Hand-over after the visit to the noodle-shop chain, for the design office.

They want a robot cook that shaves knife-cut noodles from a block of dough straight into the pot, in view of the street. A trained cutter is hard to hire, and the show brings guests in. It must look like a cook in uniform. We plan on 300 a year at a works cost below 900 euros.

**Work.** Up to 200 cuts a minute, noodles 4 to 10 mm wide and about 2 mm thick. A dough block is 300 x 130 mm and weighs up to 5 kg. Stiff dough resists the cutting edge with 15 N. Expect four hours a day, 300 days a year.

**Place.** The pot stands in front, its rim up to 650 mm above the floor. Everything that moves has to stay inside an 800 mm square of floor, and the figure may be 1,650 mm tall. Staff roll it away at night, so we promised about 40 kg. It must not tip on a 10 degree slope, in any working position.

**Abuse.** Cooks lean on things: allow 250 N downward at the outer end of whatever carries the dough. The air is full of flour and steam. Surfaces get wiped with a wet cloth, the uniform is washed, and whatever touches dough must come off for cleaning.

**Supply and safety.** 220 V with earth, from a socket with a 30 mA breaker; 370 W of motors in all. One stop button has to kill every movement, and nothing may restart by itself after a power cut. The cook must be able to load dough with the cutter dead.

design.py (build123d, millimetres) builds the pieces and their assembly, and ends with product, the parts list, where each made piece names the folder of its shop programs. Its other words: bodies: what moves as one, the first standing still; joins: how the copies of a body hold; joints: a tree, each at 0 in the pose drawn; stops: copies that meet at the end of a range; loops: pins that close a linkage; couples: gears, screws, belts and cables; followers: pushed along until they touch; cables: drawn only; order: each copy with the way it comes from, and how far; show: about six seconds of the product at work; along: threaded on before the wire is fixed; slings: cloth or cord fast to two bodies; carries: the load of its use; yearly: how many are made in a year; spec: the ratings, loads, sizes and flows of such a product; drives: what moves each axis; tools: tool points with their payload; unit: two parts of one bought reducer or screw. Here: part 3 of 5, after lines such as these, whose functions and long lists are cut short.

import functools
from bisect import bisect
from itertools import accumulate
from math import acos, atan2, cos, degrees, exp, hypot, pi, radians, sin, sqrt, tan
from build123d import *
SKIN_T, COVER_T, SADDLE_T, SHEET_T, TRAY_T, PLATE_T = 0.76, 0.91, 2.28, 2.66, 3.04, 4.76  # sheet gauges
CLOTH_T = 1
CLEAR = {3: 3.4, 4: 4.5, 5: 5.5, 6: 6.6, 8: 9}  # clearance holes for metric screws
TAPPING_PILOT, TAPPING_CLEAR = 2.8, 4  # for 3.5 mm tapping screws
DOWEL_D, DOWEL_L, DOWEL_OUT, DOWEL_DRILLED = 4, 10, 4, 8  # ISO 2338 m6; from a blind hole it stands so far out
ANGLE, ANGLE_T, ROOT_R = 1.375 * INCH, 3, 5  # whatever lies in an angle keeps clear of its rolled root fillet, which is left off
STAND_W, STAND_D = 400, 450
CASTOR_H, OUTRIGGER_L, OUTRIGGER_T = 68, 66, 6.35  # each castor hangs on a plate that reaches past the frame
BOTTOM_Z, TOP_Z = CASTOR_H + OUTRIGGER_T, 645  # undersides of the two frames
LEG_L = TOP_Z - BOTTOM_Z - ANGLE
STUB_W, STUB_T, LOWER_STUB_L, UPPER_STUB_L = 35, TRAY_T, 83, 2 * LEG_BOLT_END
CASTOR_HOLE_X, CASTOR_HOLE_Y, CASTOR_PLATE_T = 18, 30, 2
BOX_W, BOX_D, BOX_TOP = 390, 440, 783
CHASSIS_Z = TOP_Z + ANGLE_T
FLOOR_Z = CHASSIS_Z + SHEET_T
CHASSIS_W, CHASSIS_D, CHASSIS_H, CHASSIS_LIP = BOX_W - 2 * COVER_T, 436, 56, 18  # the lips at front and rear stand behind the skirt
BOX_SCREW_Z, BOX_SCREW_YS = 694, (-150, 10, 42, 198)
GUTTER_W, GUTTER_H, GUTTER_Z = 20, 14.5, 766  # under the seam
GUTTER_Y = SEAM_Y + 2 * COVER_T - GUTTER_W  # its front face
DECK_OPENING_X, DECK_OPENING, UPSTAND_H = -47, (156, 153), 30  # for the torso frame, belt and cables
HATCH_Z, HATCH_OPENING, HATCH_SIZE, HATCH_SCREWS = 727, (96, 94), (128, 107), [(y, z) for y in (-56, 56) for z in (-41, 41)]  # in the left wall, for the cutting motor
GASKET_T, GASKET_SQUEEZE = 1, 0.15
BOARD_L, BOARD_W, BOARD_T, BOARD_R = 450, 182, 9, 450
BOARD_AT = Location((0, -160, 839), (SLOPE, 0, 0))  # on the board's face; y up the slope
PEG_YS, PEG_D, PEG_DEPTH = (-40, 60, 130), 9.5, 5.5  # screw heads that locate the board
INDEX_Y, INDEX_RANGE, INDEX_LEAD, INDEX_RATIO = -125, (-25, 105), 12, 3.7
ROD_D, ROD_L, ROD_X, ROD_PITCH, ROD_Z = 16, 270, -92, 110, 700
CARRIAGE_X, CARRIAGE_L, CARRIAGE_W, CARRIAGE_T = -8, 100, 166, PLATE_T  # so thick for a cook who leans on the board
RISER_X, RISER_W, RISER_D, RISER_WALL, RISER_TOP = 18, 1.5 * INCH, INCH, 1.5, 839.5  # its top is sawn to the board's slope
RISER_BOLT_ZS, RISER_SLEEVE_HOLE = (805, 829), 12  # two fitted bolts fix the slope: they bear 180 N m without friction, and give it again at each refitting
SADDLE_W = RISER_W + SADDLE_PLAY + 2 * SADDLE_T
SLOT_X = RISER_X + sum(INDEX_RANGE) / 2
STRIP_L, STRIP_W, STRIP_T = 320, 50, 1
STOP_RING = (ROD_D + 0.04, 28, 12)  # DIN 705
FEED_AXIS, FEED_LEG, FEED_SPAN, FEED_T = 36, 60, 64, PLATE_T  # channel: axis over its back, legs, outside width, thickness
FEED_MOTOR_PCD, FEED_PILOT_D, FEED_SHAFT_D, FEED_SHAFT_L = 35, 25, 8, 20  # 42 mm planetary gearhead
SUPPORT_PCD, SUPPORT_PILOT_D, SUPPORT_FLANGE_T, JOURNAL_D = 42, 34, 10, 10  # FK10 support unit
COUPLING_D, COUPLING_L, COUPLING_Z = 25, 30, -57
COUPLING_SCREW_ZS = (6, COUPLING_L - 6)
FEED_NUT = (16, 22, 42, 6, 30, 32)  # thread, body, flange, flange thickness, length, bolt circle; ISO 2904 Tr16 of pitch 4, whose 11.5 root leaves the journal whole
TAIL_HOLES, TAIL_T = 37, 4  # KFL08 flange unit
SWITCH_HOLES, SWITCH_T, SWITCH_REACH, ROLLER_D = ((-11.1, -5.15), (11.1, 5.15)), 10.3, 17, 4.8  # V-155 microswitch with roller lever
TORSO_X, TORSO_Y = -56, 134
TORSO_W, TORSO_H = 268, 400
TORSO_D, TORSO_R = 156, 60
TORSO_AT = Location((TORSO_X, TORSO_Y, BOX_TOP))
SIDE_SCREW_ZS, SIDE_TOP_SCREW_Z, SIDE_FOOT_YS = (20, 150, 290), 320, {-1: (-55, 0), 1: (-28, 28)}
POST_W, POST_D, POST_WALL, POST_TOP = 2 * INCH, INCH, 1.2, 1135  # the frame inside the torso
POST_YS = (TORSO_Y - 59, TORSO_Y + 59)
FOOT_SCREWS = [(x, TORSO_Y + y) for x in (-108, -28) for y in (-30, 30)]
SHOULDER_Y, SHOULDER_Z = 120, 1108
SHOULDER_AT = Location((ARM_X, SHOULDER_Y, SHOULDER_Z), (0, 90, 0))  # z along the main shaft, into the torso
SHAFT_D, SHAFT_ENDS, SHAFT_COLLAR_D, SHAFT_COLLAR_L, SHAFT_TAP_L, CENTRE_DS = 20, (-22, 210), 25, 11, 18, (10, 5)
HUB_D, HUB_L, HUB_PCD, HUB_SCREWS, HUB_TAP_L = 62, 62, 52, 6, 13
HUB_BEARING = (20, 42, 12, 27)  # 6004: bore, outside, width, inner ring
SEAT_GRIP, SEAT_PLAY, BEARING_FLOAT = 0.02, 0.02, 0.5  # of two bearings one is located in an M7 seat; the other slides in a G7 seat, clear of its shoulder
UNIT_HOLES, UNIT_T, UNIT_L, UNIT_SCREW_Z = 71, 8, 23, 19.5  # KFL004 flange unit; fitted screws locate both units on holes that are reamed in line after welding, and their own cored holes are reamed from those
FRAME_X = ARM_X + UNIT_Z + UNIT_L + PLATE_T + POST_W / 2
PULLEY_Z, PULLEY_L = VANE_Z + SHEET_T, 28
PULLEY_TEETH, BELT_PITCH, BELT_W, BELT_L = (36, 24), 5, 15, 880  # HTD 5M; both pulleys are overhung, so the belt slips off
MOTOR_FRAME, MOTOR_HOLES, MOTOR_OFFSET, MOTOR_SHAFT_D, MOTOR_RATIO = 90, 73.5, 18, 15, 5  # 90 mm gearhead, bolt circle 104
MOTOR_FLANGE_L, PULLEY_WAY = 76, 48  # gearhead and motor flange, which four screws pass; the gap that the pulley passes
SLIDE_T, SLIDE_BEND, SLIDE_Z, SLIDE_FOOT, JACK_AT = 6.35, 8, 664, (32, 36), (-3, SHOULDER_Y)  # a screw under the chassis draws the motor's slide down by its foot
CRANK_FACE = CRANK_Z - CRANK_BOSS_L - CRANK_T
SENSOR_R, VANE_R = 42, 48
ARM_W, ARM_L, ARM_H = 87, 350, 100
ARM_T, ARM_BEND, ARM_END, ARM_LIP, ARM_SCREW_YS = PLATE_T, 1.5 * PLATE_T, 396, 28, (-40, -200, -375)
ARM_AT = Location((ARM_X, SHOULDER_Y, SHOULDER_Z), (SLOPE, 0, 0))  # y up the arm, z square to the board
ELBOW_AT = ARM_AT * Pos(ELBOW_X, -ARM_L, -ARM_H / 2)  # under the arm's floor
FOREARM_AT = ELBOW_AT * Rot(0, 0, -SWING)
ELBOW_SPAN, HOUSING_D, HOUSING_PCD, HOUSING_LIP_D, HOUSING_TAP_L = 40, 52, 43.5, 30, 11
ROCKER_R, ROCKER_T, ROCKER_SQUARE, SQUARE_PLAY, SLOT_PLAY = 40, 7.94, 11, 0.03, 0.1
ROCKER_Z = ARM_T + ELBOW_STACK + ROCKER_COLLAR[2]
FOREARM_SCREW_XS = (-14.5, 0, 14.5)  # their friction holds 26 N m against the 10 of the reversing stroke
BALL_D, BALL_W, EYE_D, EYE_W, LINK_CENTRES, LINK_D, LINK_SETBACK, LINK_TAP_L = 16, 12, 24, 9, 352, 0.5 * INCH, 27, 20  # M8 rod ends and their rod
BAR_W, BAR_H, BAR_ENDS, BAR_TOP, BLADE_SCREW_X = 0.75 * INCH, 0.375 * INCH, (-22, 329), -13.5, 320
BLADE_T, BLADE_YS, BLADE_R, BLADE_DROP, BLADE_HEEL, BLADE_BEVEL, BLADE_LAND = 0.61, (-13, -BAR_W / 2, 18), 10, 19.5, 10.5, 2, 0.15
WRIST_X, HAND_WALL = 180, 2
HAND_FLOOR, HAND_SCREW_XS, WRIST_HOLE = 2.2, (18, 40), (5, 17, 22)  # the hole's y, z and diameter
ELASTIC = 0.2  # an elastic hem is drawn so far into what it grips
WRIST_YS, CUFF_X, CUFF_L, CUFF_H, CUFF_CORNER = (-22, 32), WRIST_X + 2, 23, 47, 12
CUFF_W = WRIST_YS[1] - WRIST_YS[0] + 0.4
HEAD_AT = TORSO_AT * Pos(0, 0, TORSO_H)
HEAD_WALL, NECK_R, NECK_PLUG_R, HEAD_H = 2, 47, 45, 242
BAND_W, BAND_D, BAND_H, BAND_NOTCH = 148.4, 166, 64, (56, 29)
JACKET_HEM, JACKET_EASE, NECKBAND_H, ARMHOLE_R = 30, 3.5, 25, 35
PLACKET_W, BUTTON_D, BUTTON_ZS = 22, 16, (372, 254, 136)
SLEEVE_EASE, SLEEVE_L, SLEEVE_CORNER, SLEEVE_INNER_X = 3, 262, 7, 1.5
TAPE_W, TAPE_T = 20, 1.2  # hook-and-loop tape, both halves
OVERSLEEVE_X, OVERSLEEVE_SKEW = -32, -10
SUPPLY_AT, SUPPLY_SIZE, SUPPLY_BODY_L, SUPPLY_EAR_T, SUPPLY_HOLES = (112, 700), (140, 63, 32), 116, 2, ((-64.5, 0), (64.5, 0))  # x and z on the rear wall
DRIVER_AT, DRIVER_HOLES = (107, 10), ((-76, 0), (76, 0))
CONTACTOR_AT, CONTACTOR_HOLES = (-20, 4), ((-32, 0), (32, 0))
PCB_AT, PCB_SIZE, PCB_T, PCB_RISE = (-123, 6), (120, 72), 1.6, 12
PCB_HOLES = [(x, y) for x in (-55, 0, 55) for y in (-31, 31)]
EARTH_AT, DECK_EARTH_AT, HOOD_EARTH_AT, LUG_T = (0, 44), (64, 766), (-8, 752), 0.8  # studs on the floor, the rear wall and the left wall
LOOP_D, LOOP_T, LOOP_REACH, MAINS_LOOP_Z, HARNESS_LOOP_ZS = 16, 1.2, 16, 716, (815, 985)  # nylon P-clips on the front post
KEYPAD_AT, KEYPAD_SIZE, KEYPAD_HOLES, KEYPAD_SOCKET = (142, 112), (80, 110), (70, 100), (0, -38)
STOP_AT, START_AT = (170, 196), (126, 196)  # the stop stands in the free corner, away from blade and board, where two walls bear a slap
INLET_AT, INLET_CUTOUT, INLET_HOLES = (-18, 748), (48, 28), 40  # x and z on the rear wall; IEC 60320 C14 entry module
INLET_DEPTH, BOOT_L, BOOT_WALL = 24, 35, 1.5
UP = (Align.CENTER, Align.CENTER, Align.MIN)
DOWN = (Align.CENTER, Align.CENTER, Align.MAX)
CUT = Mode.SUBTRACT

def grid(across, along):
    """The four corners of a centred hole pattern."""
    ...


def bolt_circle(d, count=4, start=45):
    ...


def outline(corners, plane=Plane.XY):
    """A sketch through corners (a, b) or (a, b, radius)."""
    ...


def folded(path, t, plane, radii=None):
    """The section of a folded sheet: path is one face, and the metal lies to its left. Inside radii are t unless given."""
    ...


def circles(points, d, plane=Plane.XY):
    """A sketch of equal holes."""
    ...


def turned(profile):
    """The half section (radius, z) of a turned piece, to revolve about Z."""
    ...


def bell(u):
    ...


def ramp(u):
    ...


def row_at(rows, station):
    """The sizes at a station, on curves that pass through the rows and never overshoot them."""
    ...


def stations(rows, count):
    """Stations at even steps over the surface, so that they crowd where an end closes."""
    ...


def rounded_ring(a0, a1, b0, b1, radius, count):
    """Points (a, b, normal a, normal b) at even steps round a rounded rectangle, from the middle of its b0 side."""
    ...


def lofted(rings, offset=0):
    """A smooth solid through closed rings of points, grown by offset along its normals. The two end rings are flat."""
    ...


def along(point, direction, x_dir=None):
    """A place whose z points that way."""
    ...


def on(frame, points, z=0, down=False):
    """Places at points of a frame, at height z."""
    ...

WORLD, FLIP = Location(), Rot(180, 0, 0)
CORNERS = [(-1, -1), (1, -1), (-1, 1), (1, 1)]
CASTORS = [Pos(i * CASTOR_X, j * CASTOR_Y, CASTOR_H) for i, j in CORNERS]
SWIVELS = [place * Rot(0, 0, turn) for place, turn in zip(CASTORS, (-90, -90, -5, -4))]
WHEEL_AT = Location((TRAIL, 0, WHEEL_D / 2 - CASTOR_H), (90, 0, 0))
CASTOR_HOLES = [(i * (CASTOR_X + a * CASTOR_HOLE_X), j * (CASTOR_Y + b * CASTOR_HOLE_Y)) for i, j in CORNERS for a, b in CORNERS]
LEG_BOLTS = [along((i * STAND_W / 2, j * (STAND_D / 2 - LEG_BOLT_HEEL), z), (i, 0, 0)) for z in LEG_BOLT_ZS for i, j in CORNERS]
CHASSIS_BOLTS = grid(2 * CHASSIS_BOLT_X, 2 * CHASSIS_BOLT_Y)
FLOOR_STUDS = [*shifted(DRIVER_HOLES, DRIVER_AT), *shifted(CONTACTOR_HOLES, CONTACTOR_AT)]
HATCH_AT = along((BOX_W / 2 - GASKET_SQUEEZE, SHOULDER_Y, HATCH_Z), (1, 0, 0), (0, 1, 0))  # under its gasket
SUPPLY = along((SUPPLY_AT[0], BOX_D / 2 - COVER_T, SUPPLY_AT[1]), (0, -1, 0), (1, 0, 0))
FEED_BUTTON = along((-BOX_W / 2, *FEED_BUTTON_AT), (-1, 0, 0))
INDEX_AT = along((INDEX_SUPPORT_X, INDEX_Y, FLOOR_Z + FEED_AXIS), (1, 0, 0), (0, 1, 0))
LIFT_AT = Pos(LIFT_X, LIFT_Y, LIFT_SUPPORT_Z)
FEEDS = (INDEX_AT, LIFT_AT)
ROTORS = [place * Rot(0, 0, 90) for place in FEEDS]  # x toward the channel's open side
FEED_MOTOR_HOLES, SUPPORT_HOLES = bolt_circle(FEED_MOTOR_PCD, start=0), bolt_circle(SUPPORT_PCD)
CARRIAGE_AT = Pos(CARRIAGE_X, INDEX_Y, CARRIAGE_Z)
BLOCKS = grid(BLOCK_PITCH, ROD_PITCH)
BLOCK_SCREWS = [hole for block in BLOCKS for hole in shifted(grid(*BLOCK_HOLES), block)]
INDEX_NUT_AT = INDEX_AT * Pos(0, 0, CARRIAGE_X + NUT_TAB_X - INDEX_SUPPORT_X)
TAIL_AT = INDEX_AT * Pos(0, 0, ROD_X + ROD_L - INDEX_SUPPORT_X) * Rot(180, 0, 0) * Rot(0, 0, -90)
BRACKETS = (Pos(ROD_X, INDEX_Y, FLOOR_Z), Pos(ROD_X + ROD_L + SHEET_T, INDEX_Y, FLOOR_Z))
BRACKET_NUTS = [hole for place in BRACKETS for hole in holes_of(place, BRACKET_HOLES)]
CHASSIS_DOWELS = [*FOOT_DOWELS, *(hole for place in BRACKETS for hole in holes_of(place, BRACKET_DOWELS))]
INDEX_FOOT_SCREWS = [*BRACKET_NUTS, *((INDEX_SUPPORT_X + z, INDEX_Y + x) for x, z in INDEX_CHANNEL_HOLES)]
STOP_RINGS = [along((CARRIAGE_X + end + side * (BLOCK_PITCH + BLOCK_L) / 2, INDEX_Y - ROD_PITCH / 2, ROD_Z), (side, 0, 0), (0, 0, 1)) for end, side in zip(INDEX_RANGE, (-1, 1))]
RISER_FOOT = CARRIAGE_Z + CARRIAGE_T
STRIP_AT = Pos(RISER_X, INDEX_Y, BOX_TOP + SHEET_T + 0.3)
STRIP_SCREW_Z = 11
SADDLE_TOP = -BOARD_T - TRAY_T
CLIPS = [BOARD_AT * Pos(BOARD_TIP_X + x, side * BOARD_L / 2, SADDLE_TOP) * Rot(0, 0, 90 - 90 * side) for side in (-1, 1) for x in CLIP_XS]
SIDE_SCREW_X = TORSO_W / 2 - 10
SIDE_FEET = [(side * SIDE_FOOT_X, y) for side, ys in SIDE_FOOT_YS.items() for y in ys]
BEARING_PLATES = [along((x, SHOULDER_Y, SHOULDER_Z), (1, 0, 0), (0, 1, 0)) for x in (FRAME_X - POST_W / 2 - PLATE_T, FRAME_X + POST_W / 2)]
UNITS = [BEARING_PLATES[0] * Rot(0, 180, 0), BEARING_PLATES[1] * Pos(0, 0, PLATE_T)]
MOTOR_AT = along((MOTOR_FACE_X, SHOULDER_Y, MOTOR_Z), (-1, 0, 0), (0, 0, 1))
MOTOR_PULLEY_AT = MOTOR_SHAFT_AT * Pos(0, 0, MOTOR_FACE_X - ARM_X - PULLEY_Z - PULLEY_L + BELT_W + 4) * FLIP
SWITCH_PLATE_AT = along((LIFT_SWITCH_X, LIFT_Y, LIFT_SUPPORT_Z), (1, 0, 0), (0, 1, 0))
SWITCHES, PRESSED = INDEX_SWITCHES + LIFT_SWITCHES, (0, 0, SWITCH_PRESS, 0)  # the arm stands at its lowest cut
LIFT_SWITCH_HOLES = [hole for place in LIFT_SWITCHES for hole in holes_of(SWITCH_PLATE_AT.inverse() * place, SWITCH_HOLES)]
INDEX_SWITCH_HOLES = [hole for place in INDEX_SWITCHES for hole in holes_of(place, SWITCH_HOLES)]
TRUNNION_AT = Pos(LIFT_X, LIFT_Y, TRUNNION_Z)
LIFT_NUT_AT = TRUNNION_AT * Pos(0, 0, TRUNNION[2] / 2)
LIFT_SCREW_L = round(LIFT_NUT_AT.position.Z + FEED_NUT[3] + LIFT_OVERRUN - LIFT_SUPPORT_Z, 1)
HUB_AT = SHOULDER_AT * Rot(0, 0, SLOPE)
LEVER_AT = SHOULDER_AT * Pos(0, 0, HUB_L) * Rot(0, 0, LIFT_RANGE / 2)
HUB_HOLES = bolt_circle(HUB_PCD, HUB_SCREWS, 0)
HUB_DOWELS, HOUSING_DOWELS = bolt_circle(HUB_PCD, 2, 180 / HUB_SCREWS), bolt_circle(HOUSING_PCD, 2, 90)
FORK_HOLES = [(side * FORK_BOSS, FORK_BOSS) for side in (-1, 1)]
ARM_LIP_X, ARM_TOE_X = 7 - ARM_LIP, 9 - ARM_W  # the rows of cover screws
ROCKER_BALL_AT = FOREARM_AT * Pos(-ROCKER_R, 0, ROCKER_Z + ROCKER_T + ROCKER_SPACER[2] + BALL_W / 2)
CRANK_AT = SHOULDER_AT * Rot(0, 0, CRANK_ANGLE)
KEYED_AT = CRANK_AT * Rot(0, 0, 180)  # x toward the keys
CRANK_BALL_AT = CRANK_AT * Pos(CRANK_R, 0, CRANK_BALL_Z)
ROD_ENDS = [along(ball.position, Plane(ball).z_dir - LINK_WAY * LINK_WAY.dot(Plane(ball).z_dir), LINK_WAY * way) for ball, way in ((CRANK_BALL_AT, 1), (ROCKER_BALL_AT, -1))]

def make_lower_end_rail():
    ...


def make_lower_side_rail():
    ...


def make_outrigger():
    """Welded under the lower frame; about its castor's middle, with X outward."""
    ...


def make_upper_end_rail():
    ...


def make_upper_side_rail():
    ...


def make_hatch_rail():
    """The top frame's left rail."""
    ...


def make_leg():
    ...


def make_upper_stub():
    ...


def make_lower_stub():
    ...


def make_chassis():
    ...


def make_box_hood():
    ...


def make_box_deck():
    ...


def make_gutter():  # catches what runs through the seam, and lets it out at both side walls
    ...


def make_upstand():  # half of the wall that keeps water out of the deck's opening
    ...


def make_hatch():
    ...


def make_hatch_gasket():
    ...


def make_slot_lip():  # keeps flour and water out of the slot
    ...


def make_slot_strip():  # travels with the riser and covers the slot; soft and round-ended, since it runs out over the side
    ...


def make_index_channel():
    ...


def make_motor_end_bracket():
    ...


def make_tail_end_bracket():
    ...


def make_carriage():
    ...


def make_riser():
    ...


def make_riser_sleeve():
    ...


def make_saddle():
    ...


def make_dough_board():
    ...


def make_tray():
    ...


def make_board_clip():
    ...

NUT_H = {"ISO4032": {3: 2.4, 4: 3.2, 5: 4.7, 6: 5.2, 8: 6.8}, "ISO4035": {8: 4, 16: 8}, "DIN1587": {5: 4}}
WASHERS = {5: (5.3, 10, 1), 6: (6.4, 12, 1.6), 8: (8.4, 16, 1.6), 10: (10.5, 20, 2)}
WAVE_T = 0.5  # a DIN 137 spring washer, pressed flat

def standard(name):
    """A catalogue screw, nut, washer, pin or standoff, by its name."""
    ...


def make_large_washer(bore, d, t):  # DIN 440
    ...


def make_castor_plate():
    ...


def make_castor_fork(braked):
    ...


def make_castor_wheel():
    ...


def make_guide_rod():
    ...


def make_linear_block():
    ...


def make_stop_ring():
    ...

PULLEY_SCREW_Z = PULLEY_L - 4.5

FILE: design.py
def make_power_supply():
    length, wide, high = SUPPLY_SIZE
    with BuildPart() as supply:
        Box(length, wide, SUPPLY_EAR_T, align=UP)
        Box(SUPPLY_BODY_L, wide, high, align=UP)
        extrude(circles(SUPPLY_HOLES, CLEAR[4]), SUPPLY_EAR_T, mode=CUT)
    return supply.part


def make_motor_driver():
    with BuildPart() as driver:
        Box(164, 76, 3, align=UP)
        Box(138, 76, 48, align=UP)
        with Locations((0, 0, 48)), GridLocations(45, 0, 3, 1):
            Box(14, 40, 10, align=UP)  # plugs for signals, mains and motor
        extrude(circles(DRIVER_HOLES, CLEAR[4]), 3, mode=CUT)
    return driver.part


def make_contactor():
    with BuildPart() as contactor:
        Box(76, 30, 3, align=UP)
        Box(52, 44, 50, align=UP)
        with Locations((0, 0, 50)), GridLocations(13, 30, 4, 2):
            Box(9, 9, 6, align=UP)  # terminals
        extrude(circles(CONTACTOR_HOLES, CLEAR[4]), 3, mode=CUT)
    return contactor.part


def make_keypad():
    with BuildPart() as keypad:
        with BuildSketch():
            RectangleRounded(*KEYPAD_SIZE, 4)
        extrude(amount=8)
        with Locations((0, 32, 8)):
            Box(60, 22, 2, mode=CUT)  # display
        with Locations((0, -16, 8)), GridLocations(20, 16, 3, 4):
            Box(14, 10, 2)
        with Locations(KEYPAD_SOCKET):
            Box(12, 6, 9, align=DOWN)
        extrude(circles(grid(*KEYPAD_HOLES), 3), 6, mode=CUT)
    return keypad.part


def make_panel_button(head_d, high):
    with BuildPart() as button:
        revolve(turned([(0, -34), (7, -34), (7, -16), (8, -16), (8, 0), (10.5, 0), (10.5, 3), (7.5, 3), (7.5, high - 7), (head_d / 2, high - 7), (head_d / 2, high, 3), (0, high)]), Axis.Z)
    return button.part


def make_mains_inlet():
    width, high = INLET_CUTOUT
    with BuildPart() as inlet:
        extrude(outline([(x, y, 4) for x, y in ((-27, -17), (-8, -26), (8, -26), (27, -17), (27, 17), (8, 26), (-8, 26), (-27, 17))]), 3)
        Box(width - 0.6, high - 0.6, INLET_DEPTH, align=DOWN)
        extrude(outline([(-21, -12), (-9, -12), (-4, -6), (-4, 6), (-9, 12), (-21, 12)], Plane.XY.offset(3)), -16, mode=CUT)  # socket
        with Locations((15, 0, 3)):
            Box(11, 19, 6)  # rocker
        extrude(circles([(0, side * INLET_HOLES / 2) for side in (-1, 1)], CLEAR[3]), 3, mode=CUT)
    return inlet.part


def make_inlet_boot():
    """Pushed over the inlet's body and terminals; its mouth lies at z = 0."""
    width, high = (size - 0.7 for size in INLET_CUTOUT)
    with BuildPart() as boot:
        Box(width + 2 * BOOT_WALL, high + 2 * BOOT_WALL, BOOT_L, align=DOWN)
        Box(width, high, BOOT_L - BOOT_WALL, align=DOWN, mode=CUT)
        with BuildSketch():
            SlotOverall(42, 14)  # for the leads
        extrude(amount=-BOOT_L, mode=CUT)
    return boot.part

def make_tape(length):
    with BuildPart() as tape:
        Box(TAPE_T, TAPE_W, length, align=(Align.MIN, Align.CENTER, Align.MIN))
    return tape.part


def make_earth_lug():
    with BuildPart() as lug:
        Cylinder(4.5, LUG_T, align=UP)
        with Locations((0, 9)):
            Box(4, 12, LUG_T, align=UP)
        Cylinder(2.15, LUG_T, align=UP, mode=CUT)
    return lug.part


def make_cable_loop():
    """A P-clip; its screw stands on Z, and the cables run along X."""
    r = LOOP_D / 2 + LOOP_T
    with BuildPart() as clip:
        with BuildSketch(Plane.YZ):
            with Locations((-6, 0)):
                Rectangle(LOOP_REACH + 6, 2 * LOOP_T, align=(Align.MIN, Align.MIN))
            with Locations((LOOP_REACH, r)):
                Circle(r)
                Circle(LOOP_D / 2, mode=CUT)
        extrude(amount=5, both=True)
        extrude(circles([(0, 0)], TAPPING_CLEAR), 2 * LOOP_T, mode=CUT)
    return clip.part


# ================================================================ head, hand and clothes
# Head, over the foot of the neck: height, half width, face, back of the skull.
HEAD_ROWS = [(0, NECK_R, 74, NECK_R), (36, NECK_R, 76, NECK_R), (48, 48, 77, 48), (62, 53, 77, 49), (76, 58, 77, 52), (94, 62, 76, 61), (112, 65, 76, 73), (132, 67, 76, 82),
             (156, 68, 78, 87), (184, 67, 71, 85), (210, 59, 58, 75), (228, 45, 43, 56), (238, 29, 28, 35), (HEAD_H, 14, 14, 15)]
HEAD_BORE, SKIN_EDGE_R = 13, 6
CHIN_Z, MOUTH_Z, NOSE_Z, EYE_Z, BROW_Z, EYE_X, EAR_Z = 36, 71, 96, 130, 150, 33, 112
NOSE_ROWS = [(82, 0, 12), (88, 4, 11), (92, 14, 10), (98, 18, 9), (110, 13, 8), (124, 7, 7), (138, 2, 8), (154, 0, 10)]  # height, rise, half width


def face_relief(x, z):
    """How far the features stand out from the plain face."""
    x = abs(x)
    rise, half = row_at(NOSE_ROWS, min(max(z, NOSE_ROWS[0][0]), NOSE_ROWS[-1][0]))
    nose = rise * bell(x / half) + 6 * bell((x - 12) / 6) * bell((z - NOSE_Z + 3) / 6)
    bow = z - MOUTH_Z + 1.2 * bell(x / 4) - 0.8 * bell((x - 8) / 6)
    lips = bell((x / 19) ** 2) * (3.6 * bell((bow - 4.5) / 5) + 4 * bell((bow + 5.5) / 5.5) - 2.8 * bell(bow / 2.6)) + 2 * bell(x / 24) * bell((z - MOUTH_Z) / 16)
    across, up = (x - EYE_X) / 18, z - EYE_Z - 0.08 * (x - EYE_X)
    lid = 8.5 * (1 - across * across)
    opening = ramp((1.12 - abs(across)) / 0.3)
    eye = -6 * bell((x - EYE_X + 5) / 19) * bell(up / 14) + 4.5 * bell(across / 0.85) * bell(up / 9)
    eye += opening * (1.3 * bell((up - lid - 3) / 3.6) - 2 * bell((up - lid + 1) / 2.6) - 1.6 * bell((up + 0.8 * lid) / 2.6))
    brow = 2.4 * bell(((x - EYE_X + 2) / 22) ** 2) * bell((z - BROW_Z - 2 + 0.008 * (x - EYE_X - 4) ** 2) / 4.5)
    cheek = 3 * bell((x - 38) / 18) * bell((z - NOSE_Z - 6) / 18)
    chin = 3.5 * bell(x / 17) * bell((z - CHIN_Z - 12) / 9) - 2 * bell(x / 15) * bell((z - MOUTH_Z + 14) / 4.5)
    return nose + lips + eye + brow + cheek + chin


@functools.cache
def head_body(offset=0):
    heights = [0, 6, 11, 16, 20, *range(23, 170, 2), 172, 176, 181, 187, 194, 201, 208, 215, 221, 227, 232, 236, 239, 241, HEAD_H]
    rings = []
    for z in heights:
        half, face, back = row_at(HEAD_ROWS, z)
        ring = []
        for k in range(96):
            turn = 2 * pi * (k / 96 - 0.5)
            turn -= 0.5 * sin(turn)  # points crowd on the face
            x, front = half * sin(turn), cos(turn)
            if front > 0:
                full = 1 - 0.25 * ramp((z - CHIN_Z) / 70) * ramp((230 - z) / 50) * ramp(front / 0.5)
                jaw = ramp((z - CHIN_Z + 7 - 0.011 * x * x) / 15)
                y = -(1 - jaw) * NECK_R * front - jaw * (face * front**full + face_relief(x, z) * ramp(front / 0.5))
            else:
                y = -back * front
            ear = 8 * bell(y / 11) * bell(((z - EAR_Z) / 24) ** 2)
            ring.append((x + ear * sin(turn), y, z) if z > NECKBAND_H else (NECK_PLUG_R * sin(turn), -NECK_PLUG_R * front, z))  # the step keeps the jacket down
        rings.append(ring)
    with BuildPart() as body:
        add(lofted(rings, offset))
        fillet(body.faces().filter_by(GeomType.PLANE).sort_by(Axis.Z)[0].edges(), SKIN_EDGE_R + offset)
    return body.part


def make_head():
    with BuildPart() as head:
        add(head_body())
        add(head_body(-HEAD_WALL), mode=CUT)
        for z, d in ((0, HEAD_BORE), (HEAD_H, CLEAR[6])):  # for the neck post and its screw
            extrude(circles([(0, 0)], d, Plane.XY.offset(z)), 2 * HEAD_WALL, both=True, mode=CUT)
    return head.part


# Hand, from the wrist along the forearm: the height of its widest line; the palm's sides, depth under and height over that line.
HAND_LINE = [(-5, 15), (26, 15), (54, 22), (78, 27), (100, 23), (119, 14), (135, 6)]
PALM_ROWS = [(0, *WRIST_YS, 18, 22), (26, *WRIST_YS, 19, 22), (44, -27, 36, 22, 20), (62, -32, 38, 18, 16), (76, -33, 36, 12, 12), (84, -30, 32, 8, 8), (88, -22, 24, 2.5, 2.5)]
FINGERS = [(66, -24, 113, -33, 6.6), (66, -8, 126, -19, 7.2), (66, 9, 131, -4, 7.4), (66, 26, 127, 14, 7.2), (34, 20, 80, 34, 7.5)]  # root x and y, tip x and y, radius


def hand_ring(x, y0, y1, under, over, count):
    mid = row_at(HAND_LINE, x)[0]
    turns = [2 * pi * (k / count - 0.25) for k in range(count)]
    full = lambda a: 1 + 0.02 * sin(2 * a) ** 2
    return [(x, (y0 + y1) / 2 + (y1 - y0) / 2 * cos(a) * full(a), mid + sin(a) * full(a) * (under + (over - under) * ramp(0.5 + sin(a)))) for a in turns]


@functools.cache
def hand_body(inset=0):
    with BuildPart() as body:
        palm = [(PALM_ROWS[0][0] + inset, *PALM_ROWS[0][1:]), *PALM_ROWS[1:-2], (PALM_ROWS[-2][0] - inset / 2, *PALM_ROWS[-2][1:]), (PALM_ROWS[-1][0] - 0.7 * inset, *PALM_ROWS[-1][1:])]
        rings = []
        for x in stations(palm, 16):
            y0, y1, under, over = row_at(palm, x)
            rings.append(hand_ring(x, y0 + inset, y1 - inset, max(under - inset, 1.2), max(over - inset, 1.2), 24))
        add(lofted(rings))
        fillet(body.faces().filter_by(GeomType.PLANE).sort_by(Axis.X)[0].edges(), SKIN_EDGE_R - inset)
        for root_x, root_y, tip_x, tip_y, radius in FINGERS:
            end = 0.88 * radius
            rows = [(root_x, radius - inset), (tip_x - 3 * end, 0.95 * radius - inset), *((tip_x - end + (end - inset) * sin(a), (end - inset) * cos(a)) for a in (0, 0.5, 0.95, 1.3))]
            rings = []
            for x in stations(rows, 22):
                r, u = row_at(rows, x)[0], (x - root_x) / (tip_x - root_x)
                y = root_y + (tip_y - root_y) * u * (1.6 - 0.6 * u if tip_y > root_y else u)
                rings.append(hand_ring(x, y - r, y + r, 1.08 * r, 1.08 * r, 12))
            add(lofted(rings))
        with Locations((0, 0, inset and HAND_FLOOR)):
            Box(300, 200, 30, align=DOWN, mode=CUT)  # the palm lies flat on the bar
    return body.part


def make_hand():
    with BuildPart() as hand:
        add(hand_body())
        add(hand_body(HAND_WALL), mode=CUT)
        extrude(circles([(x, 0) for x in HAND_SCREW_XS], CLEAR[4]), 2 * HAND_WALL, both=True, mode=CUT)
        extrude(circles([WRIST_HOLE[:2]], WRIST_HOLE[2], Plane.YZ), 2 * HAND_WALL, both=True, mode=CUT)
    return hand.part


def band_section(width, depth, first_corner=None):
    """An oval cloth band, long along Y, with its seam at the back."""
    r, x, y = width / 2 - 1.5, width / 2 + CLOTH_T, depth / 2 + CLOTH_T
    return folded([(-0.1, y), (-x, y), (-x, -y), (x, -y), (x, y), (0.1, y)], CLOTH_T, Plane.XY, [first_corner or r, r, r, r])


def make_hat_band():
    half, high = BAND_NOTCH
    with BuildPart() as band:
        extrude(band_section(BAND_W, BAND_D), BAND_H)
        extrude(outline([(-half, 0), (half, 0), (0, high)], Plane.XZ), BAND_D, mode=CUT)  # the peak over the brow
    return band.part


# Hat crown: height over its edge, half width, front, back, depth of the pleats.
CROWN_SEAM = (BAND_W / 2 - CLOTH_T, CLOTH_T - BAND_D / 2, BAND_D / 2 - CLOTH_T, 0)
CROWN_ROWS = [(-7, *CROWN_SEAM), (9, *CROWN_SEAM), (18, 80, -86, 87, 2), (32, 90, -90, 94, 4), (51, 97, -92, 98, 4), (71, 95, -89, 95, 2.5), (86, 79, -72, 77, 1.2), (95, 42, -37, 42, 0.3), (97, 9, -7, 11, 0)]
PLEATS, SEAM_ALLOWANCE = 26, 5


@functools.cache
def crown_block(offset=0):
    rings, count = [], 6 * PLEATS
    for z in stations(CROWN_ROWS, 36):
        half, front, back, deep = row_at(CROWN_ROWS, z)
        fold = lambda k: deep * (0.7 * sin(2 * pi * k / 6) + 0.22 * sin(4 * pi * k / 6))
        rings.append([(x + nx * fold(k), y + ny * fold(k), z) for k, (x, y, nx, ny) in enumerate(rounded_ring(-half, half, front, back, half - 1.5, count))])
    return lofted(rings, offset)


def make_hat_crown():
    with BuildPart() as crown:
        add(crown_block(CLOTH_T))
        add(crown_block(), mode=CUT)
        split(bisect_by=Plane.XY)
    return crown.part


# Jacket, across the torso: x, and how far it puffs over the shoulder; then its folds: x and z of both ends, width, height.
JACKET_PUFF = [(-140, 9), (-124, 13), (-100, 5), (-70, 0), (70, 0), (105, 4), (140, 3)]
JACKET_FOLDS = [(-126, 350, -45, 170, 13, 7), (-122, 250, -80, 50, 11, 5), (118, 330, 100, 60, 12, 4), (60, 200, 45, 40, 12, 3)]
JACKET_R = TORSO_R + 1
JACKET_SIDE, JACKET_EDGE_R = TORSO_W / 2 + 1.5, 5
LEFT_SLEEVE_ROWS = [(175, 112, 140, -25, 25, 12), (186, 108, 152, -41, 41, 12), (215, 108, 155, -46, 46, 11), (262, 108, 157, -47, 47, 10), (300, 108, 156, -46, 46, 10), (336, 108, 163, -49, 49, 13),
                    (358, 108, 158, -46, 46, 12), (368, 110, 150, -38, 38, 12), (372, 116, 141, -24, 24, 10)]  # z, x, x, y, y, corner


def crease(a, b, a0, b0, a1, b1, width):
    """1 on a fold's line, fading to its sides and ends."""
    length = hypot(a1 - a0, b1 - b0)
    along, off = ((a - a0) * (a1 - a0) + (b - b0) * (b1 - b0)) / length**2, ((a - a0) * (b1 - b0) - (b - b0) * (a1 - a0)) / length
    return bell(off / width) * bell((2 * along - 1) ** 2)


@functools.cache
def jacket_form(offset=0):
    """The tailor's form inside the jacket, with neck, armhole and left shoulder."""
    half = TORSO_D / 2 + JACKET_EASE
    rings = []
    for x in (JACKET_SIDE * k / 30 for k in range(-30, 31)):
        ring = []
        for y, z, ny, nz in rounded_ring(-half, half, JACKET_HEM - 90, TORSO_H, JACKET_R, 96):
            out = row_at(JACKET_PUFF, x)[0] * bell((z - TORSO_H) / 45) + sum(f[5] * crease(x, z, *f[:5]) for f in JACKET_FOLDS) * ramp((abs(x) - 18) / 25)
            ring.append((x, y + ny * out, z + nz * out))
        rings.append(ring)
    sleeve = [[(x, y, z) for x, y, _, _ in rounded_ring(*row_at(LEFT_SLEEVE_ROWS, z), 40)] for z in stations(LEFT_SLEEVE_ROWS, 26)]
    with BuildPart() as form:
        add(lofted(rings, offset))
        fillet([edge for end in form.faces().filter_by(GeomType.PLANE) for edge in end.edges()], JACKET_EDGE_R + offset)
        add(lofted(sleeve, offset))  # the left sleeve, tucked in
        with Locations((0, 0, TORSO_H - 30)):
            Cylinder(NECK_PLUG_R + 0.5 + offset, 70, align=UP)
        extrude(circles([(SHOULDER_Y - TORSO_Y, SHOULDER_Z - BOX_TOP)], 2 * (ARMHOLE_R + offset), Plane.YZ.offset(10 - JACKET_SIDE)), -20)
    return form.part


def jacket_half(side):
    with BuildPart() as half:
        add(jacket_form(CLOTH_T))
        add(jacket_form(), mode=CUT)
        with Locations((-JACKET_SIDE - 2.5, 0, JACKET_HEM)):
            Box(400, 200, TORSO_H + NECKBAND_H - JACKET_HEM, align=(Align.MIN, Align.MIN if side > 0 else Align.MAX, Align.MIN), mode=Mode.INTERSECT)
    return half.part


def make_jacket_front():
    return jacket_half(-1)


def make_jacket_back():
    return jacket_half(1)


CHEST_Y = -TORSO_D / 2 - JACKET_EASE - CLOTH_T  # the jacket's face
CHEST_CENTRE = (CHEST_Y + CLOTH_T + JACKET_R, TORSO_H - JACKET_R)


def make_placket():
    r, turn = JACKET_R + CLOTH_T, radians(58)
    corner = (CHEST_Y, CHEST_CENTRE[1] + r * tan(turn / 2))
    reach = r * tan(turn / 2) + 2
    with BuildPart() as placket:
        extrude(folded([(CHEST_Y, JACKET_HEM), corner, (corner[0] + reach * sin(turn), corner[1] + reach * cos(turn))], CLOTH_T, Plane.YZ, [r]), PLACKET_W / 2, both=True)
    return placket.part


def button_place(z):
    rise = max(z - CHEST_CENTRE[1], 0) / (JACKET_R + 2 * CLOTH_T)
    out = Vector(0, -sqrt(1 - rise * rise), rise)
    return TORSO_AT * Plane(Vector(0, CHEST_CENTRE[0], min(z, CHEST_CENTRE[1])) + out * (JACKET_R + 2 * CLOTH_T), x_dir=(1, 0, 0), z_dir=out).location


def make_button():
    r = BUTTON_D / 2
    with BuildPart() as button:
        revolve(turned([(0, 0), (r, 0, 0.8), (r, 3, 0.8), (r - 2, 3), (r - 2.8, 2), (0, 2)]), Axis.Z)
        extrude(circles(grid(3.4, 3.4), 1.6), 3, mode=CUT)
    return button.part


# Collar: half width, front and back at its foot and at its top (z over the shoulders); then its edge seen from the front.
COLLAR_LEVELS = ((-40, 106, -90, 84), (35, 49, -16, 50))
COLLAR_EDGE = [(1, -5), (58, -26), (74, 4), (74, 34), (44, 34)]


def make_collar():
    with BuildPart() as block:
        (z0, half0, front0, back0), (z1, half1, front1, back1) = COLLAR_LEVELS
        extrude(outline([(-half0, z0), (half0, z0), (half1, z1), (-half1, z1)], Plane.XZ), 2 * half0, both=True)
        extrude(outline([(front0, z0), (back0, z0), (back1, z1), (front1, z1)], Plane.YZ), 2 * half0, both=True, mode=Mode.INTERSECT)
        fillet([e for e in block.edges() if abs(e.tangent_at().Z) > 0.1], 22)
    with BuildPart() as pattern:
        extrude(outline([(-x, z) for x, z in COLLAR_EDGE], Plane.XZ), 100, dir=(0, -1, 0))
        with Locations((0, 0, COLLAR_EDGE[2][1])):
            Box(100, 100, COLLAR_EDGE[3][1] - COLLAR_EDGE[2][1], align=(Align.MAX, Align.MIN, Align.MIN))
        band = NECK_PLUG_R + 0.5 + CLOTH_T
        revolve(turned([(0, -50), (band, -50), (band, NECKBAND_H - 8), (NECK_R + 0.5, NECKBAND_H), (NECK_R + 0.5, 50), (0, 50)]), Axis.Z, mode=CUT)
    slopes = [f for f in block.faces() if abs(f.normal_at().Z) < 0.99 and f.center().X < 1]
    with BuildPart() as collar:
        add([Solid.thicken(patch, CLOTH_T) for face in slopes for patch in (face & pattern.part).faces()])
        mirror(about=Plane.YZ)
    return collar.part


@functools.cache
def sleeve_form(offset=0):
    """The form inside the right sleeve's cap, with the armhole."""
    r = ARM_H / 2 + SLEEVE_EASE + offset
    with BuildPart() as form:
        with BuildSketch(Plane.YZ.offset(SLEEVE_INNER_X + offset)):
            Circle(r)
            Rectangle(r, 2 * r, align=(Align.MAX, Align.CENTER))
        extrude(amount=-ARM_W - SLEEVE_EASE - SLEEVE_INNER_X - 2 * offset)
        for k in (0, -1):
            fillet([e for e in form.faces().sort_by(Axis.X)[k].edges() if e.center().Y > 1 - r], SLEEVE_CORNER + offset)
        extrude(circles([(0, 0)], 2 * (ARMHOLE_R + offset), Plane.YZ), 12)
    return form.part


def make_sleeve_cap():
    with BuildPart() as cap:
        add(sleeve_form(CLOTH_T))
        add(sleeve_form(), mode=CUT)
        with Locations((4, 0, 0)):
            Box(200, 200, 200, align=(Align.MAX, Align.MIN, Align.CENTER), mode=Mode.INTERSECT)
    return cap.part


def make_sleeve():
    """One flat piece that wraps round the arm; its inner side opens from the hem to the armhole."""
    inner, outer, r = SLEEVE_INNER_X + CLOTH_T, -ARM_W - SLEEVE_EASE - CLOTH_T, ARM_H / 2 + SLEEVE_EASE + CLOTH_T
    with BuildPart() as sleeve:
        extrude(folded([(inner, 0.1), (inner, r), (outer, r), (outer, -r), (inner, -r), (inner, -0.1)], CLOTH_T, Plane.XZ, [SLEEVE_CORNER] * 4), SLEEVE_L, dir=(0, -1, 0))
        extrude(circles([(0, 0)], 2 * ARMHOLE_R, Plane.YZ), inner, mode=CUT)
    return sleeve.part


# Oversleeve, from under the arm at the elbow. Round the arm: y, x, x, z, z, corner. Round the forearm: x, y, y, z, z, corner.
HEM = (-ARM_W - 4 - OVERSLEEVE_X + ELASTIC, 2.5 - OVERSLEEVE_X - ELASTIC, -SLEEVE_EASE - CLOTH_T + ELASTIC, ARM_H + SLEEVE_EASE + CLOTH_T - ELASTIC, 8)
OVERSLEEVE_ARM = [(-166, 0, 24, -14, 0, 7), (-160, -14, 40, -23, 14, 18), (-145, -31, 56, -30, 34, 28), (-120, -42, 66, -34, 60, 34), (-85, -52, 69, -36, 92, 32), (-50, -63, 65, -36, 109, 19),
                  (0, -68, 66, -32, 110, 25), (36, -67, 61, -20, 110, 27), (58, -63, 49, -11, 108, 18), (76, *HEM), (115, *HEM)]
OVERSLEEVE_FOREARM = [(12, -136, -20, -26, 8, 16), (30, -158, -5, -33, 24, 28), (60, -168, 8, -35, 34, 32), (90, -151, 10, -35, 36, 32), (115, -120, 8, -34, 32, 30), (140, -78, 7, -32, 29, 29),
                      (164, -58, 17, -30, 29, 28), (174, -53, 15, -28, 29, 26), (183, -48, 8.5, -24.5, 25.5, 23), (205, -51, 5.5, -24.5, 25.5, 23)]
ARM_FOLDS = [(-20, 100, 70, 5, 6, 5), (-60, -8, 60, 4, 7, 5), (-45, -103, 85, -91, 7, 5), (-35, -167, 75, -92, 8, 7), (-32, -135, 15, -268, 6, 6), (-40, -48, 75, -36, 7, 4), (-10, -250, 62, -164, 8, 6),
             (-65, 56, 40, 30, 7, 4), (-80, -20, -45, -190, 5, 4)]
FOREARM_FOLDS = [(44, -156, 88, -108, 7, 6), (98, -82, 156, -8, 6, 7), (85, -128, 185, -22, 5, 6), (100, -50, 180, 0, 5, 4)]
OVERSLEEVE_TOP, OVERSLEEVE_WRIST, CROOK_X = 86, 186, 80


@functools.cache
def oversleeve_form(offset=0):
    arm, forearm = [], []
    unskew = lambda x, y, z: Vector(x, y, z).rotate(Axis.Z, -OVERSLEEVE_SKEW)
    for y in stations(OVERSLEEVE_ARM, 64):
        ring = []
        for k, (x, z, nx, nz) in enumerate(rounded_ring(*row_at(OVERSLEEVE_ARM, y), 100)):
            folds = sum(f[5] * crease(x, y + z - ARM_H, *f[:5]) for f in ARM_FOLDS) * ramp((y + 160) / 25) * ramp((76 - y) / 20)
            out = folds + 1.6 * (1 + sin(2 * pi * k / 5)) * bell((y - 66) / 15)  # gathered at the hem
            ring.append(unskew(x + nx * out, y, z + nz * out))
        arm.append(ring)
    for x in stations(OVERSLEEVE_FOREARM, 48):
        ring, row = [], row_at(OVERSLEEVE_FOREARM, x)
        for k, (y, z, ny, nz) in enumerate(rounded_ring(*row, 80)):
            out = sum(f[5] * crease(x, y, *f[:5]) for f in FOREARM_FOLDS) * ramp(1 + nz) + 1.6 * (1 + sin(2 * pi * k / 5)) * bell((x - OVERSLEEVE_WRIST + 14) / 14)
            out += 8 * min(ny, 0) * min(nz, 0) * ramp((x - OVERSLEEVE_WRIST + 26) / 18)  # over the corner of the cuff
            sag = 0.58 * bell((x - CROOK_X) / 22) * ramp((y + 80) / 80)  # it falls in at the crook of the arm
            ring.append((x, y + ny * out, z + nz * out - sag * (z - row[2])))
        forearm.append(ring)
    with BuildPart() as form:
        add(lofted(arm, offset))
        add(lofted(forearm, offset))
    return form.part


def make_oversleeve():
    with BuildPart() as sleeve:
        add(oversleeve_form(CLOTH_T))
        add(oversleeve_form(), mode=CUT)
        with Locations((OVERSLEEVE_WRIST, OVERSLEEVE_TOP, 0)):
            Box(400, 400, 400, align=(Align.MAX, Align.MAX, Align.CENTER), mode=Mode.INTERSECT)
    return sleeve.part


def make_cuff():
    with BuildPart() as cuff:
        extrude(band_section(CUFF_H, CUFF_W, CUFF_CORNER), CUFF_L)
        extrude(circles([(sum(WRIST_YS) / 2, WRIST_X + HAND_SCREW_XS[0] - CUFF_X)], CLEAR[4], Plane.YZ), -CUFF_H, mode=CUT)  # a hand screw keeps it from riding up
    return cuff.part


SLEEVE_TAPE_L, JACKET_TAPE_L = SLEEVE_L - ARMHOLE_R - 2, SHOULDER_Z - BOX_TOP - ARMHOLE_R - JACKET_HEM - 2  # each closes a seam from the hem to the armhole


# ================================================================ fasteners: catalogue name and places; each comes in along its own z
CENTRE = [(0, 0)]
radial = lambda frame, r, z: frame * along((r, 0, z), (1, 0, 0))
shell_screws = lambda side, heights: [TORSO_AT * along((i * SIDE_SCREW_X, side * TORSO_D / 2, z), (0, side, 0)) for z in heights for i in (-1, 1)]
saddle_cheek = lambda side, out=0: [along((RISER_X + side * (SADDLE_W / 2 + out), INDEX_Y, z), (side, 0, 0)) for z in RISER_BOLT_ZS]
UNIT_RINGS = [place * Rot(0, 0, 60) for place in UNITS]
SENSOR_AT = BEARING_PLATES[1] * Pos(SENSOR_R, 0)
SENSOR_FACE = SENSOR_AT * Pos(0, 0, PLATE_T + UNIT_L - 1.2)  # set by its two nuts
INLET = along((INLET_AT[0], BOX_D / 2, INLET_AT[1]), (0, 1, 0), (-1, 0, 0))
INLET_SCREWS = [(0, side * INLET_HOLES / 2) for side in (-1, 1)]
ROCKER_TOP = ROCKER_Z + ROCKER_T
BAR_BOTTOM = BAR_TOP - BAR_H
BLADE_AT = FOREARM_AT * Pos(BLADE_SCREW_X, 0, BAR_TOP)
BOARD_Z = CHASSIS_Z + PCB_RISE
EARTHS = [Location((*EARTH_AT, FLOOR_Z), (0, 0, 90)), along((DECK_EARTH_AT[0], BOX_D / 2 - COVER_T, DECK_EARTH_AT[1]), (0, -1, 0), (0, 0, 1)), along((BOX_W / 2 - COVER_T, *HOOD_EARTH_AT), (-1, 0, 0), (0, 1, 0))]
LUGS = [place * Pos(0, 0, NUT_H["ISO4032"][4]) for place in EARTHS]
LOOPS = [along((FRAME_X + POST_W / 2, POST_YS[0], MAINS_LOOP_Z), (1, 0, 0), (0, 1, 0)), *(along((FRAME_X - POST_W / 2, POST_YS[0], z), (-1, 0, 0), (0, 0, 1)) for z in HARNESS_LOOP_ZS)]
SWITCH_STRIPS = [switch * Pos(0, 0, z) for switch, z in zip(SWITCHES, [SWITCH_T] * 2 + [SWITCH_T + SHEET_T] * 2)]
TAIL_SCREWS = [(0, side * TAIL_HOLES / 2) for side in (-1, 1)]
DOWEL = f"ISO2338 {DOWEL_D}x{DOWEL_L}"
# The machine shakes: a screw in a tapped hole, and each set screw, goes in with medium thread locker, except those of the covers.
# The crank is keyed and its pin runs in a ball bearing, so neither of their screws carries any drag.
FASTENERS = {
    "Leg bolt": ("ISO4017 M6x16", LEG_BOLTS),
    "Leg nut": ("ISO10511 M6", [place * Pos(0, 0, -ANGLE_T - STUB_T) * FLIP for place in LEG_BOLTS]),
    "Castor screw": ("ISO7045 M5x8", on(WORLD, CASTOR_HOLES, CASTOR_H - CASTOR_PLATE_T, True)),
    "Chassis bolt": ("ISO4762 M8x16", on(WORLD, CHASSIS_BOLTS, FLOOR_Z)),
    "Chassis nut": ("ISO10511 M8", on(WORLD, CHASSIS_BOLTS, TOP_Z, True)),
    "Box screw": ("ISO7380 M4x8", [along((side * BOX_W / 2, y, BOX_SCREW_Z), (side, 0, 0)) for side in (-1, 1) for y in BOX_SCREW_YS]),
    "Box nut": ("CLINCH M4", [along((side * (CHASSIS_W / 2 - SHEET_T), y, BOX_SCREW_Z), (-side, 0, 0)) for side in (-1, 1) for y in BOX_SCREW_YS]),
    "Hatch screw": ("TAPPING 3.5x6.5", on(HATCH_AT, HATCH_SCREWS, GASKET_T + SKIN_T)),
    "Chassis dowel": (DOWEL, on(WORLD, CHASSIS_DOWELS, CHASSIS_Z)),
    "Hub dowel": (DOWEL, [*on(HUB_AT, HUB_DOWELS, DOWEL_L - DOWEL_OUT, True), *on(HUB_AT, HUB_DOWELS, HUB_L - DOWEL_L + DOWEL_OUT)]),
    "Housing dowel": (DOWEL, on(ELBOW_AT, HOUSING_DOWELS, ARM_T + DOWEL_L - DOWEL_OUT, True)),
    "Index foot screw": ("ISO7380 M5x8", on(WORLD, INDEX_FOOT_SCREWS, CHASSIS_Z, True)),
    "Bracket nut": ("CLINCH M5", on(WORLD, BRACKET_NUTS, FLOOR_Z + SHEET_T)),
    "Stop ring screw": ("ISO4026 M6x6", [radial(ring, ROD_D / 2 + 6, STOP_RING[2] / 2) for ring in STOP_RINGS]),
    "Rod screw": ("ISO4762 M8x16", [along((ROD_X + ROD_L / 2 + i * (ROD_L / 2 + SHEET_T), INDEX_Y + j * ROD_PITCH / 2, ROD_Z), (i, 0, 0)) for i in (-1, 1) for j in (-1, 1)]),
    "Block screw": ("ISO4762 M5x12", on(CARRIAGE_AT, BLOCK_SCREWS, CARRIAGE_T)),
    "Index nut screw": ("ISO4762 M4x10", on(INDEX_NUT_AT, bolt_circle(FEED_NUT[5]), FEED_NUT[3])),
    "Feed motor screw": ("ISO4762 M4x12", [place for feed in FEEDS for place in on(feed, FEED_MOTOR_HOLES, FEED_T - FEED_SPAN)]),
    "Support screw": ("ISO4762 M4x10", [place for feed in FEEDS for place in on(feed, SUPPORT_HOLES, SUPPORT_FLANGE_T - 4)]),
    "Coupling screw": ("ISO4026 M4x8", [radial(rotor, FEED_SHAFT_D / 2 + 7, COUPLING_Z + z) for rotor in ROTORS for z in COUPLING_SCREW_ZS]),
    "Tail unit screw": ("ISO4762 M4x12", on(TAIL_AT, TAIL_SCREWS, TAIL_T)),
    "Tail unit nut": ("ISO10511 M4", on(TAIL_AT, TAIL_SCREWS, -SHEET_T, True)),
    "Tail set screw": ("ISO4026 M3x3", [radial(TAIL_AT, 7, 9.7)]),
    "Switch screw": ("ISO4762 M3x16", [*on(WORLD, INDEX_SWITCH_HOLES, CHASSIS_Z, True), *on(SWITCH_PLATE_AT, LIFT_SWITCH_HOLES, -SWITCH_T, True)]),
    "Riser washer": ("ISO7089 M8", [*saddle_cheek(1), *saddle_cheek(-1)]),
    "Peg screw": ("ISO4762 M5x12", on(BOARD_AT, [(RISER_X, y) for y in PEG_YS], -BOARD_T)),
    "Peg nut": ("ISO10511 M5", on(BOARD_AT, [(RISER_X, y) for y in PEG_YS], SADDLE_TOP - SADDLE_T, True)),
    "Strip screw": ("TAPPING 3.5x9.5", [STRIP_AT * along((0, -RISER_D / 2 - STRIP_T, STRIP_SCREW_Z), (0, -1, 0))]),
    "Foot screw": ("ISO4762 M6x10", on(WORLD, FOOT_SCREWS, CHASSIS_Z, True)),
    "Loop screw": ("TAPPING 3.5x9.5", [place * Pos(0, 0, 2 * LOOP_T) for place in LOOPS]),
    "Unit set screw": ("ISO4026 M5x5", [radial(ring, SHAFT_D / 2 + 5, UNIT_SCREW_Z) for ring in UNIT_RINGS]),
    "Pulley screw": ("ISO4026 M5x6", [radial(KEYED_AT, SHAFT_D / 2 + 8.5, PULLEY_Z + PULLEY_L - PULLEY_SCREW_Z), radial(MOTOR_PULLEY_AT, MOTOR_SHAFT_D / 2 + 8, PULLEY_SCREW_Z)]),
    "Motor screw": ("ISO4762 M6x90", on(MOTOR_AT, grid(MOTOR_HOLES, MOTOR_HOLES), -MOTOR_FLANGE_L, True)),
    "Jack screw": ("ISO4762 M6x30", on(WORLD, [JACK_AT], CHASSIS_Z, True)),
    "Lever screw": ("ISO4762 M5x16", on(HUB_AT, HUB_HOLES, HUB_L + PLATE_T)),
    "Arm screw": ("ISO7380 M5x16", on(HUB_AT, HUB_HOLES, -ARM_T, True)),
    "Fork screw": ("ISO4762 M5x55", on(LEVER_AT, FORK_HOLES, PLATE_T)),
    "Trunnion pin": ("ISO2338 8x16", [TRUNNION_AT * along((-11.5, 0, 0), (-1, 0, 0))]),

    "Striker pin": ("ISO2338 8x30", [TRUNNION_AT * along((11.5, 0, 0), (1, 0, 0))]),
    "Lift nut screw": ("ISO4762 M4x16", on(LIFT_NUT_AT, bolt_circle(FEED_NUT[5]), FEED_NUT[3])),
    "Stop screw": ("ISO7380 M6x12", on(LIFT_AT, CENTRE, LIFT_SCREW_L + 2)),
    "Crank screw": ("ISO7380 M8x16", on(CRANK_AT, CENTRE, CRANK_FACE - 3, True)),
    "Crank pin": ("ISO4762 M8x35", on(CRANK_BALL_AT, CENTRE, -BALL_W / 2, True)),
    "Rocker pin": ("ISO4762 M8x25", on(ROCKER_BALL_AT, CENTRE, BALL_W / 2)),
    "Rod nut": ("ISO4035 M8", [end * along((LINK_SETBACK, 0, 0), (-1, 0, 0), (0, 1, 0)) for end in ROD_ENDS]),
    "Housing screw": ("ISO4762 M4x12", on(ELBOW_AT, bolt_circle(HOUSING_PCD), 0, True)),
    "Elbow washer": ("ISO7089 M10", on(FOREARM_AT, CENTRE, ROCKER_TOP)),
    "Elbow nut": ("ISO10511 M10", on(FOREARM_AT, CENTRE, ROCKER_TOP + WASHERS[10][2])),  # 18 N m at most, for the relief under the thread
    "Forearm screw": ("ISO7380 M6x16", on(FOREARM_AT, [(x, 0) for x in FOREARM_SCREW_XS], BAR_BOTTOM, True)),
    "Hand screw": ("ISO7380 M4x20", [FOREARM_AT * Pos(WRIST_X + x, 0, BAR_BOTTOM - cloth) * FLIP for x, cloth in zip(HAND_SCREW_XS, (CLOTH_T, 0))]),
    "Blade screw": ("ISO7380 M5x16", on(BLADE_AT, CENTRE, -BAR_H, True)),
    "Blade washer": ("DIN137 M5", on(BLADE_AT, CENTRE, BLADE_T)),
    "Blade nut": ("DIN1587 M5", on(BLADE_AT, CENTRE, BLADE_T + WAVE_T)),
    "Arm cover screw": ("ISO7380 M4x6", [*on(ARM_AT, [(ARM_LIP_X, y) for y in ARM_SCREW_YS], ARM_H / 2), *on(ARM_AT, [(ARM_TOE_X, y) for y in ARM_SCREW_YS], -ARM_H / 2 - SKIN_T, True)]),
    "Side screw": ("TAPPING 3.5x6.5", on(TORSO_AT, SIDE_FEET, COVER_T)),
    "Shell screw": ("TAPPING 3.5x9.5", [*shell_screws(-1, SIDE_SCREW_ZS), *shell_screws(1, [SIDE_TOP_SCREW_Z])]),
    "Rear cover screw": ("TAPPING 3.5x9.5", shell_screws(1, SIDE_SCREW_ZS)),
    "Head screw": ("ISO7380 M6x16", on(HEAD_AT, CENTRE, HEAD_H + 2)),
    "Supply screw": ("ISO7045 M4x10", on(SUPPLY, SUPPLY_HOLES, -COVER_T, True)),
    "Supply nut": ("ISO10511 M4", on(SUPPLY, SUPPLY_HOLES, SUPPLY_EAR_T)),
    "Floor stud": ("STUD M4x12", on(WORLD, FLOOR_STUDS, CHASSIS_Z)),
    "Floor nut": ("ISO10511 M4", on(WORLD, FLOOR_STUDS, FLOOR_Z + 3)),
    "Earth screw": ("ISO7045 M4x12", [place * Pos(0, 0, -t) * FLIP for place, t in zip(EARTHS, (SHEET_T, COVER_T, COVER_T))]),
    "Earth nut": ("ISO4032 M4", EARTHS),
    "Lug nut": ("ISO10511 M4", [place * Pos(0, 0, LUG_T) for place in LUGS]),
    "Standoff": ("STANDOFF M3x12", on(Pos(*PCB_AT), PCB_HOLES, CHASSIS_Z)),
    "Board screw": ("ISO7045 M3x6", on(Pos(*PCB_AT), PCB_HOLES, BOARD_Z + PCB_T)),
    "Keypad screw": ("ISO7045 M3x6", on(Pos(*KEYPAD_AT), grid(*KEYPAD_HOLES), BOX_TOP - COVER_T, True)),
    "Button nut": ("ISO4035 M16x1", [*on(WORLD, [STOP_AT, START_AT], BOX_TOP - COVER_T, True), *on(FEED_BUTTON, CENTRE, -COVER_T, True)]),
    "Inlet screw": ("ISO7045 M3x10", on(INLET, INLET_SCREWS, 3)),
    "Inlet nut": ("ISO10511 M3", on(INLET, INLET_SCREWS, -COVER_T, True)),
    "Sensor nut": ("ISO4035 M8x1", [*on(SENSOR_AT, CENTRE, PLATE_T), *on(SENSOR_AT, CENTRE, 0, True)]),
}


def fitted(name):
    catalogue, places = FASTENERS[name]
    return placed(standard(catalogue), places)


def placed(piece, places):
    return [place * piece for place in places]


def upright(inset, z):
    """The four corners of the stand; an angle is turned end for end at every other one."""
    return [along((i * (STAND_W / 2 - inset), j * (STAND_D / 2 - inset), z), (0, 0, i * j), (-i, 0, 0)) for i, j in CORNERS]


def rails(z, ends):
    return [Location((0, side * STAND_D / 2, z), (0, 0, 90 + 90 * side)) if ends else Location((side * STAND_W / 2, 0, z), (0, 0, 90 * side)) for side in (-1, 1)]


if __name__ == "__main__":
    lower_stubs = [Location((i * (STAND_W / 2 - ANGLE_T), j * (STAND_D / 2 - ANGLE_T), BOTTOM_Z + ANGLE_T + ROOT_R), (0, 0, turn)) for (i, j), turn in zip(CORNERS, (0, 90, 270, 180))]
    hub_bearings = on(HUB_AT, CENTRE, BEARING_FLOAT) + on(HUB_AT, CENTRE, HUB_L - HUB_BEARING[2])
    elbow_bearings = on(ELBOW_AT, CENTRE, ARM_T) + on(ELBOW_AT, CENTRE, ARM_T + ELBOW_SPAN)
    belt_at = SHOULDER_AT * Pos(0, 0, PULLEY_Z + PULLEY_L - BELT_W - 2)
    large_washer = make_large_washer(6.6, 22, 2)
    assembly = Compound(children=[
        *placed(make_lower_end_rail(), rails(BOTTOM_Z, True)),  # Lower end rail
        *placed(make_lower_side_rail(), rails(BOTTOM_Z, False)),  # Lower side rail
        *placed(make_upper_end_rail(), rails(TOP_Z, True)),  # Upper end rail
        rails(TOP_Z, False)[0] * make_upper_side_rail(),  # Upper side rail-1
        rails(TOP_Z, False)[1] * make_hatch_rail(),  # Hatch rail-1
        *placed(make_outrigger(), [castor * Rot(0, 0, 90 - 90 * i) for castor, (i, _) in zip(CASTORS, CORNERS)]),  # Outrigger
        *placed(make_lower_stub(), lower_stubs),  # Lower stub
        *placed(make_upper_stub(), upright(ANGLE_T, TOP_Z - UPPER_STUB_L / 2)),  # Upper stub
        *placed(make_leg(), upright(0, TOP_Z - LEG_L / 2)),  # Leg
        *placed(make_castor_plate(), CASTORS[:2]),  # Front castor plate
        *placed(make_castor_fork(False), SWIVELS[:2]),  # Front castor fork
        *placed(make_castor_wheel(), [place * WHEEL_AT for place in SWIVELS[:2]]),  # Front castor wheel
        *placed(make_castor_plate(), CASTORS[2:]),  # Rear castor plate
        *placed(make_castor_fork(True), SWIVELS[2:]),  # Rear castor fork
        *placed(make_castor_wheel(), [place * WHEEL_AT for place in SWIVELS[2:]]),  # Rear castor wheel
        Pos(0, 0, CHASSIS_Z) * make_chassis(),  # Chassis-1
        Pos(0, 0, BOX_TOP) * make_box_hood(),  # Box hood-1
        Pos(0, 0, BOX_TOP) * make_box_deck(),  # Box deck-1
        Pos(0, GUTTER_Y, GUTTER_Z) * make_gutter(),  # Gutter-1
        *placed(make_upstand(), [Location((DECK_OPENING_X, TORSO_Y, BOX_TOP - COVER_T), (0, 0, turn)) for turn in (0, 180)]),  # Upstand
        HATCH_AT * make_hatch_gasket(),  # Hatch gasket-1
        HATCH_AT * Pos(0, 0, GASKET_T) * make_hatch(),  # Hatch-1
        Pos(SLOT_X, INDEX_Y, BOX_TOP) * make_slot_lip(),  # Slot lip-1
        STRIP_AT * make_slot_strip(),  # Slot strip-1
        INDEX_AT * make_index_channel(),  # Index channel-1
        BRACKETS[0] * make_motor_end_bracket(),  # Motor end bracket-1
        BRACKETS[1] * make_tail_end_bracket(),  # Tail end bracket-1
        *placed(make_guide_rod(), [along((ROD_X, INDEX_Y + side * ROD_PITCH / 2, ROD_Z), (1, 0, 0)) for side in (-1, 1)]),  # Guide rod
        *placed(make_linear_block(), on(CARRIAGE_AT, BLOCKS)),  # Linear block
        *placed(make_stop_ring(), STOP_RINGS),  # Stop ring
        CARRIAGE_AT * make_carriage(),  # Carriage-1
        Pos(RISER_X, INDEX_Y, RISER_FOOT) * make_riser(),  # Riser-1
        *placed(make_riser_sleeve(), [along((RISER_X - RISER_W / 2, INDEX_Y, z), (1, 0, 0)) for z in RISER_BOLT_ZS]),  # Riser sleeve
        BOARD_AT * Pos(RISER_X, 0) * make_saddle(),  # Saddle-1
        BOARD_AT * Pos(0, 0, SADDLE_TOP) * make_tray(),  # Tray-1
        *placed(make_board_clip(), CLIPS),  # Board clip
        BOARD_AT * make_dough_board(),  # Dough board-1
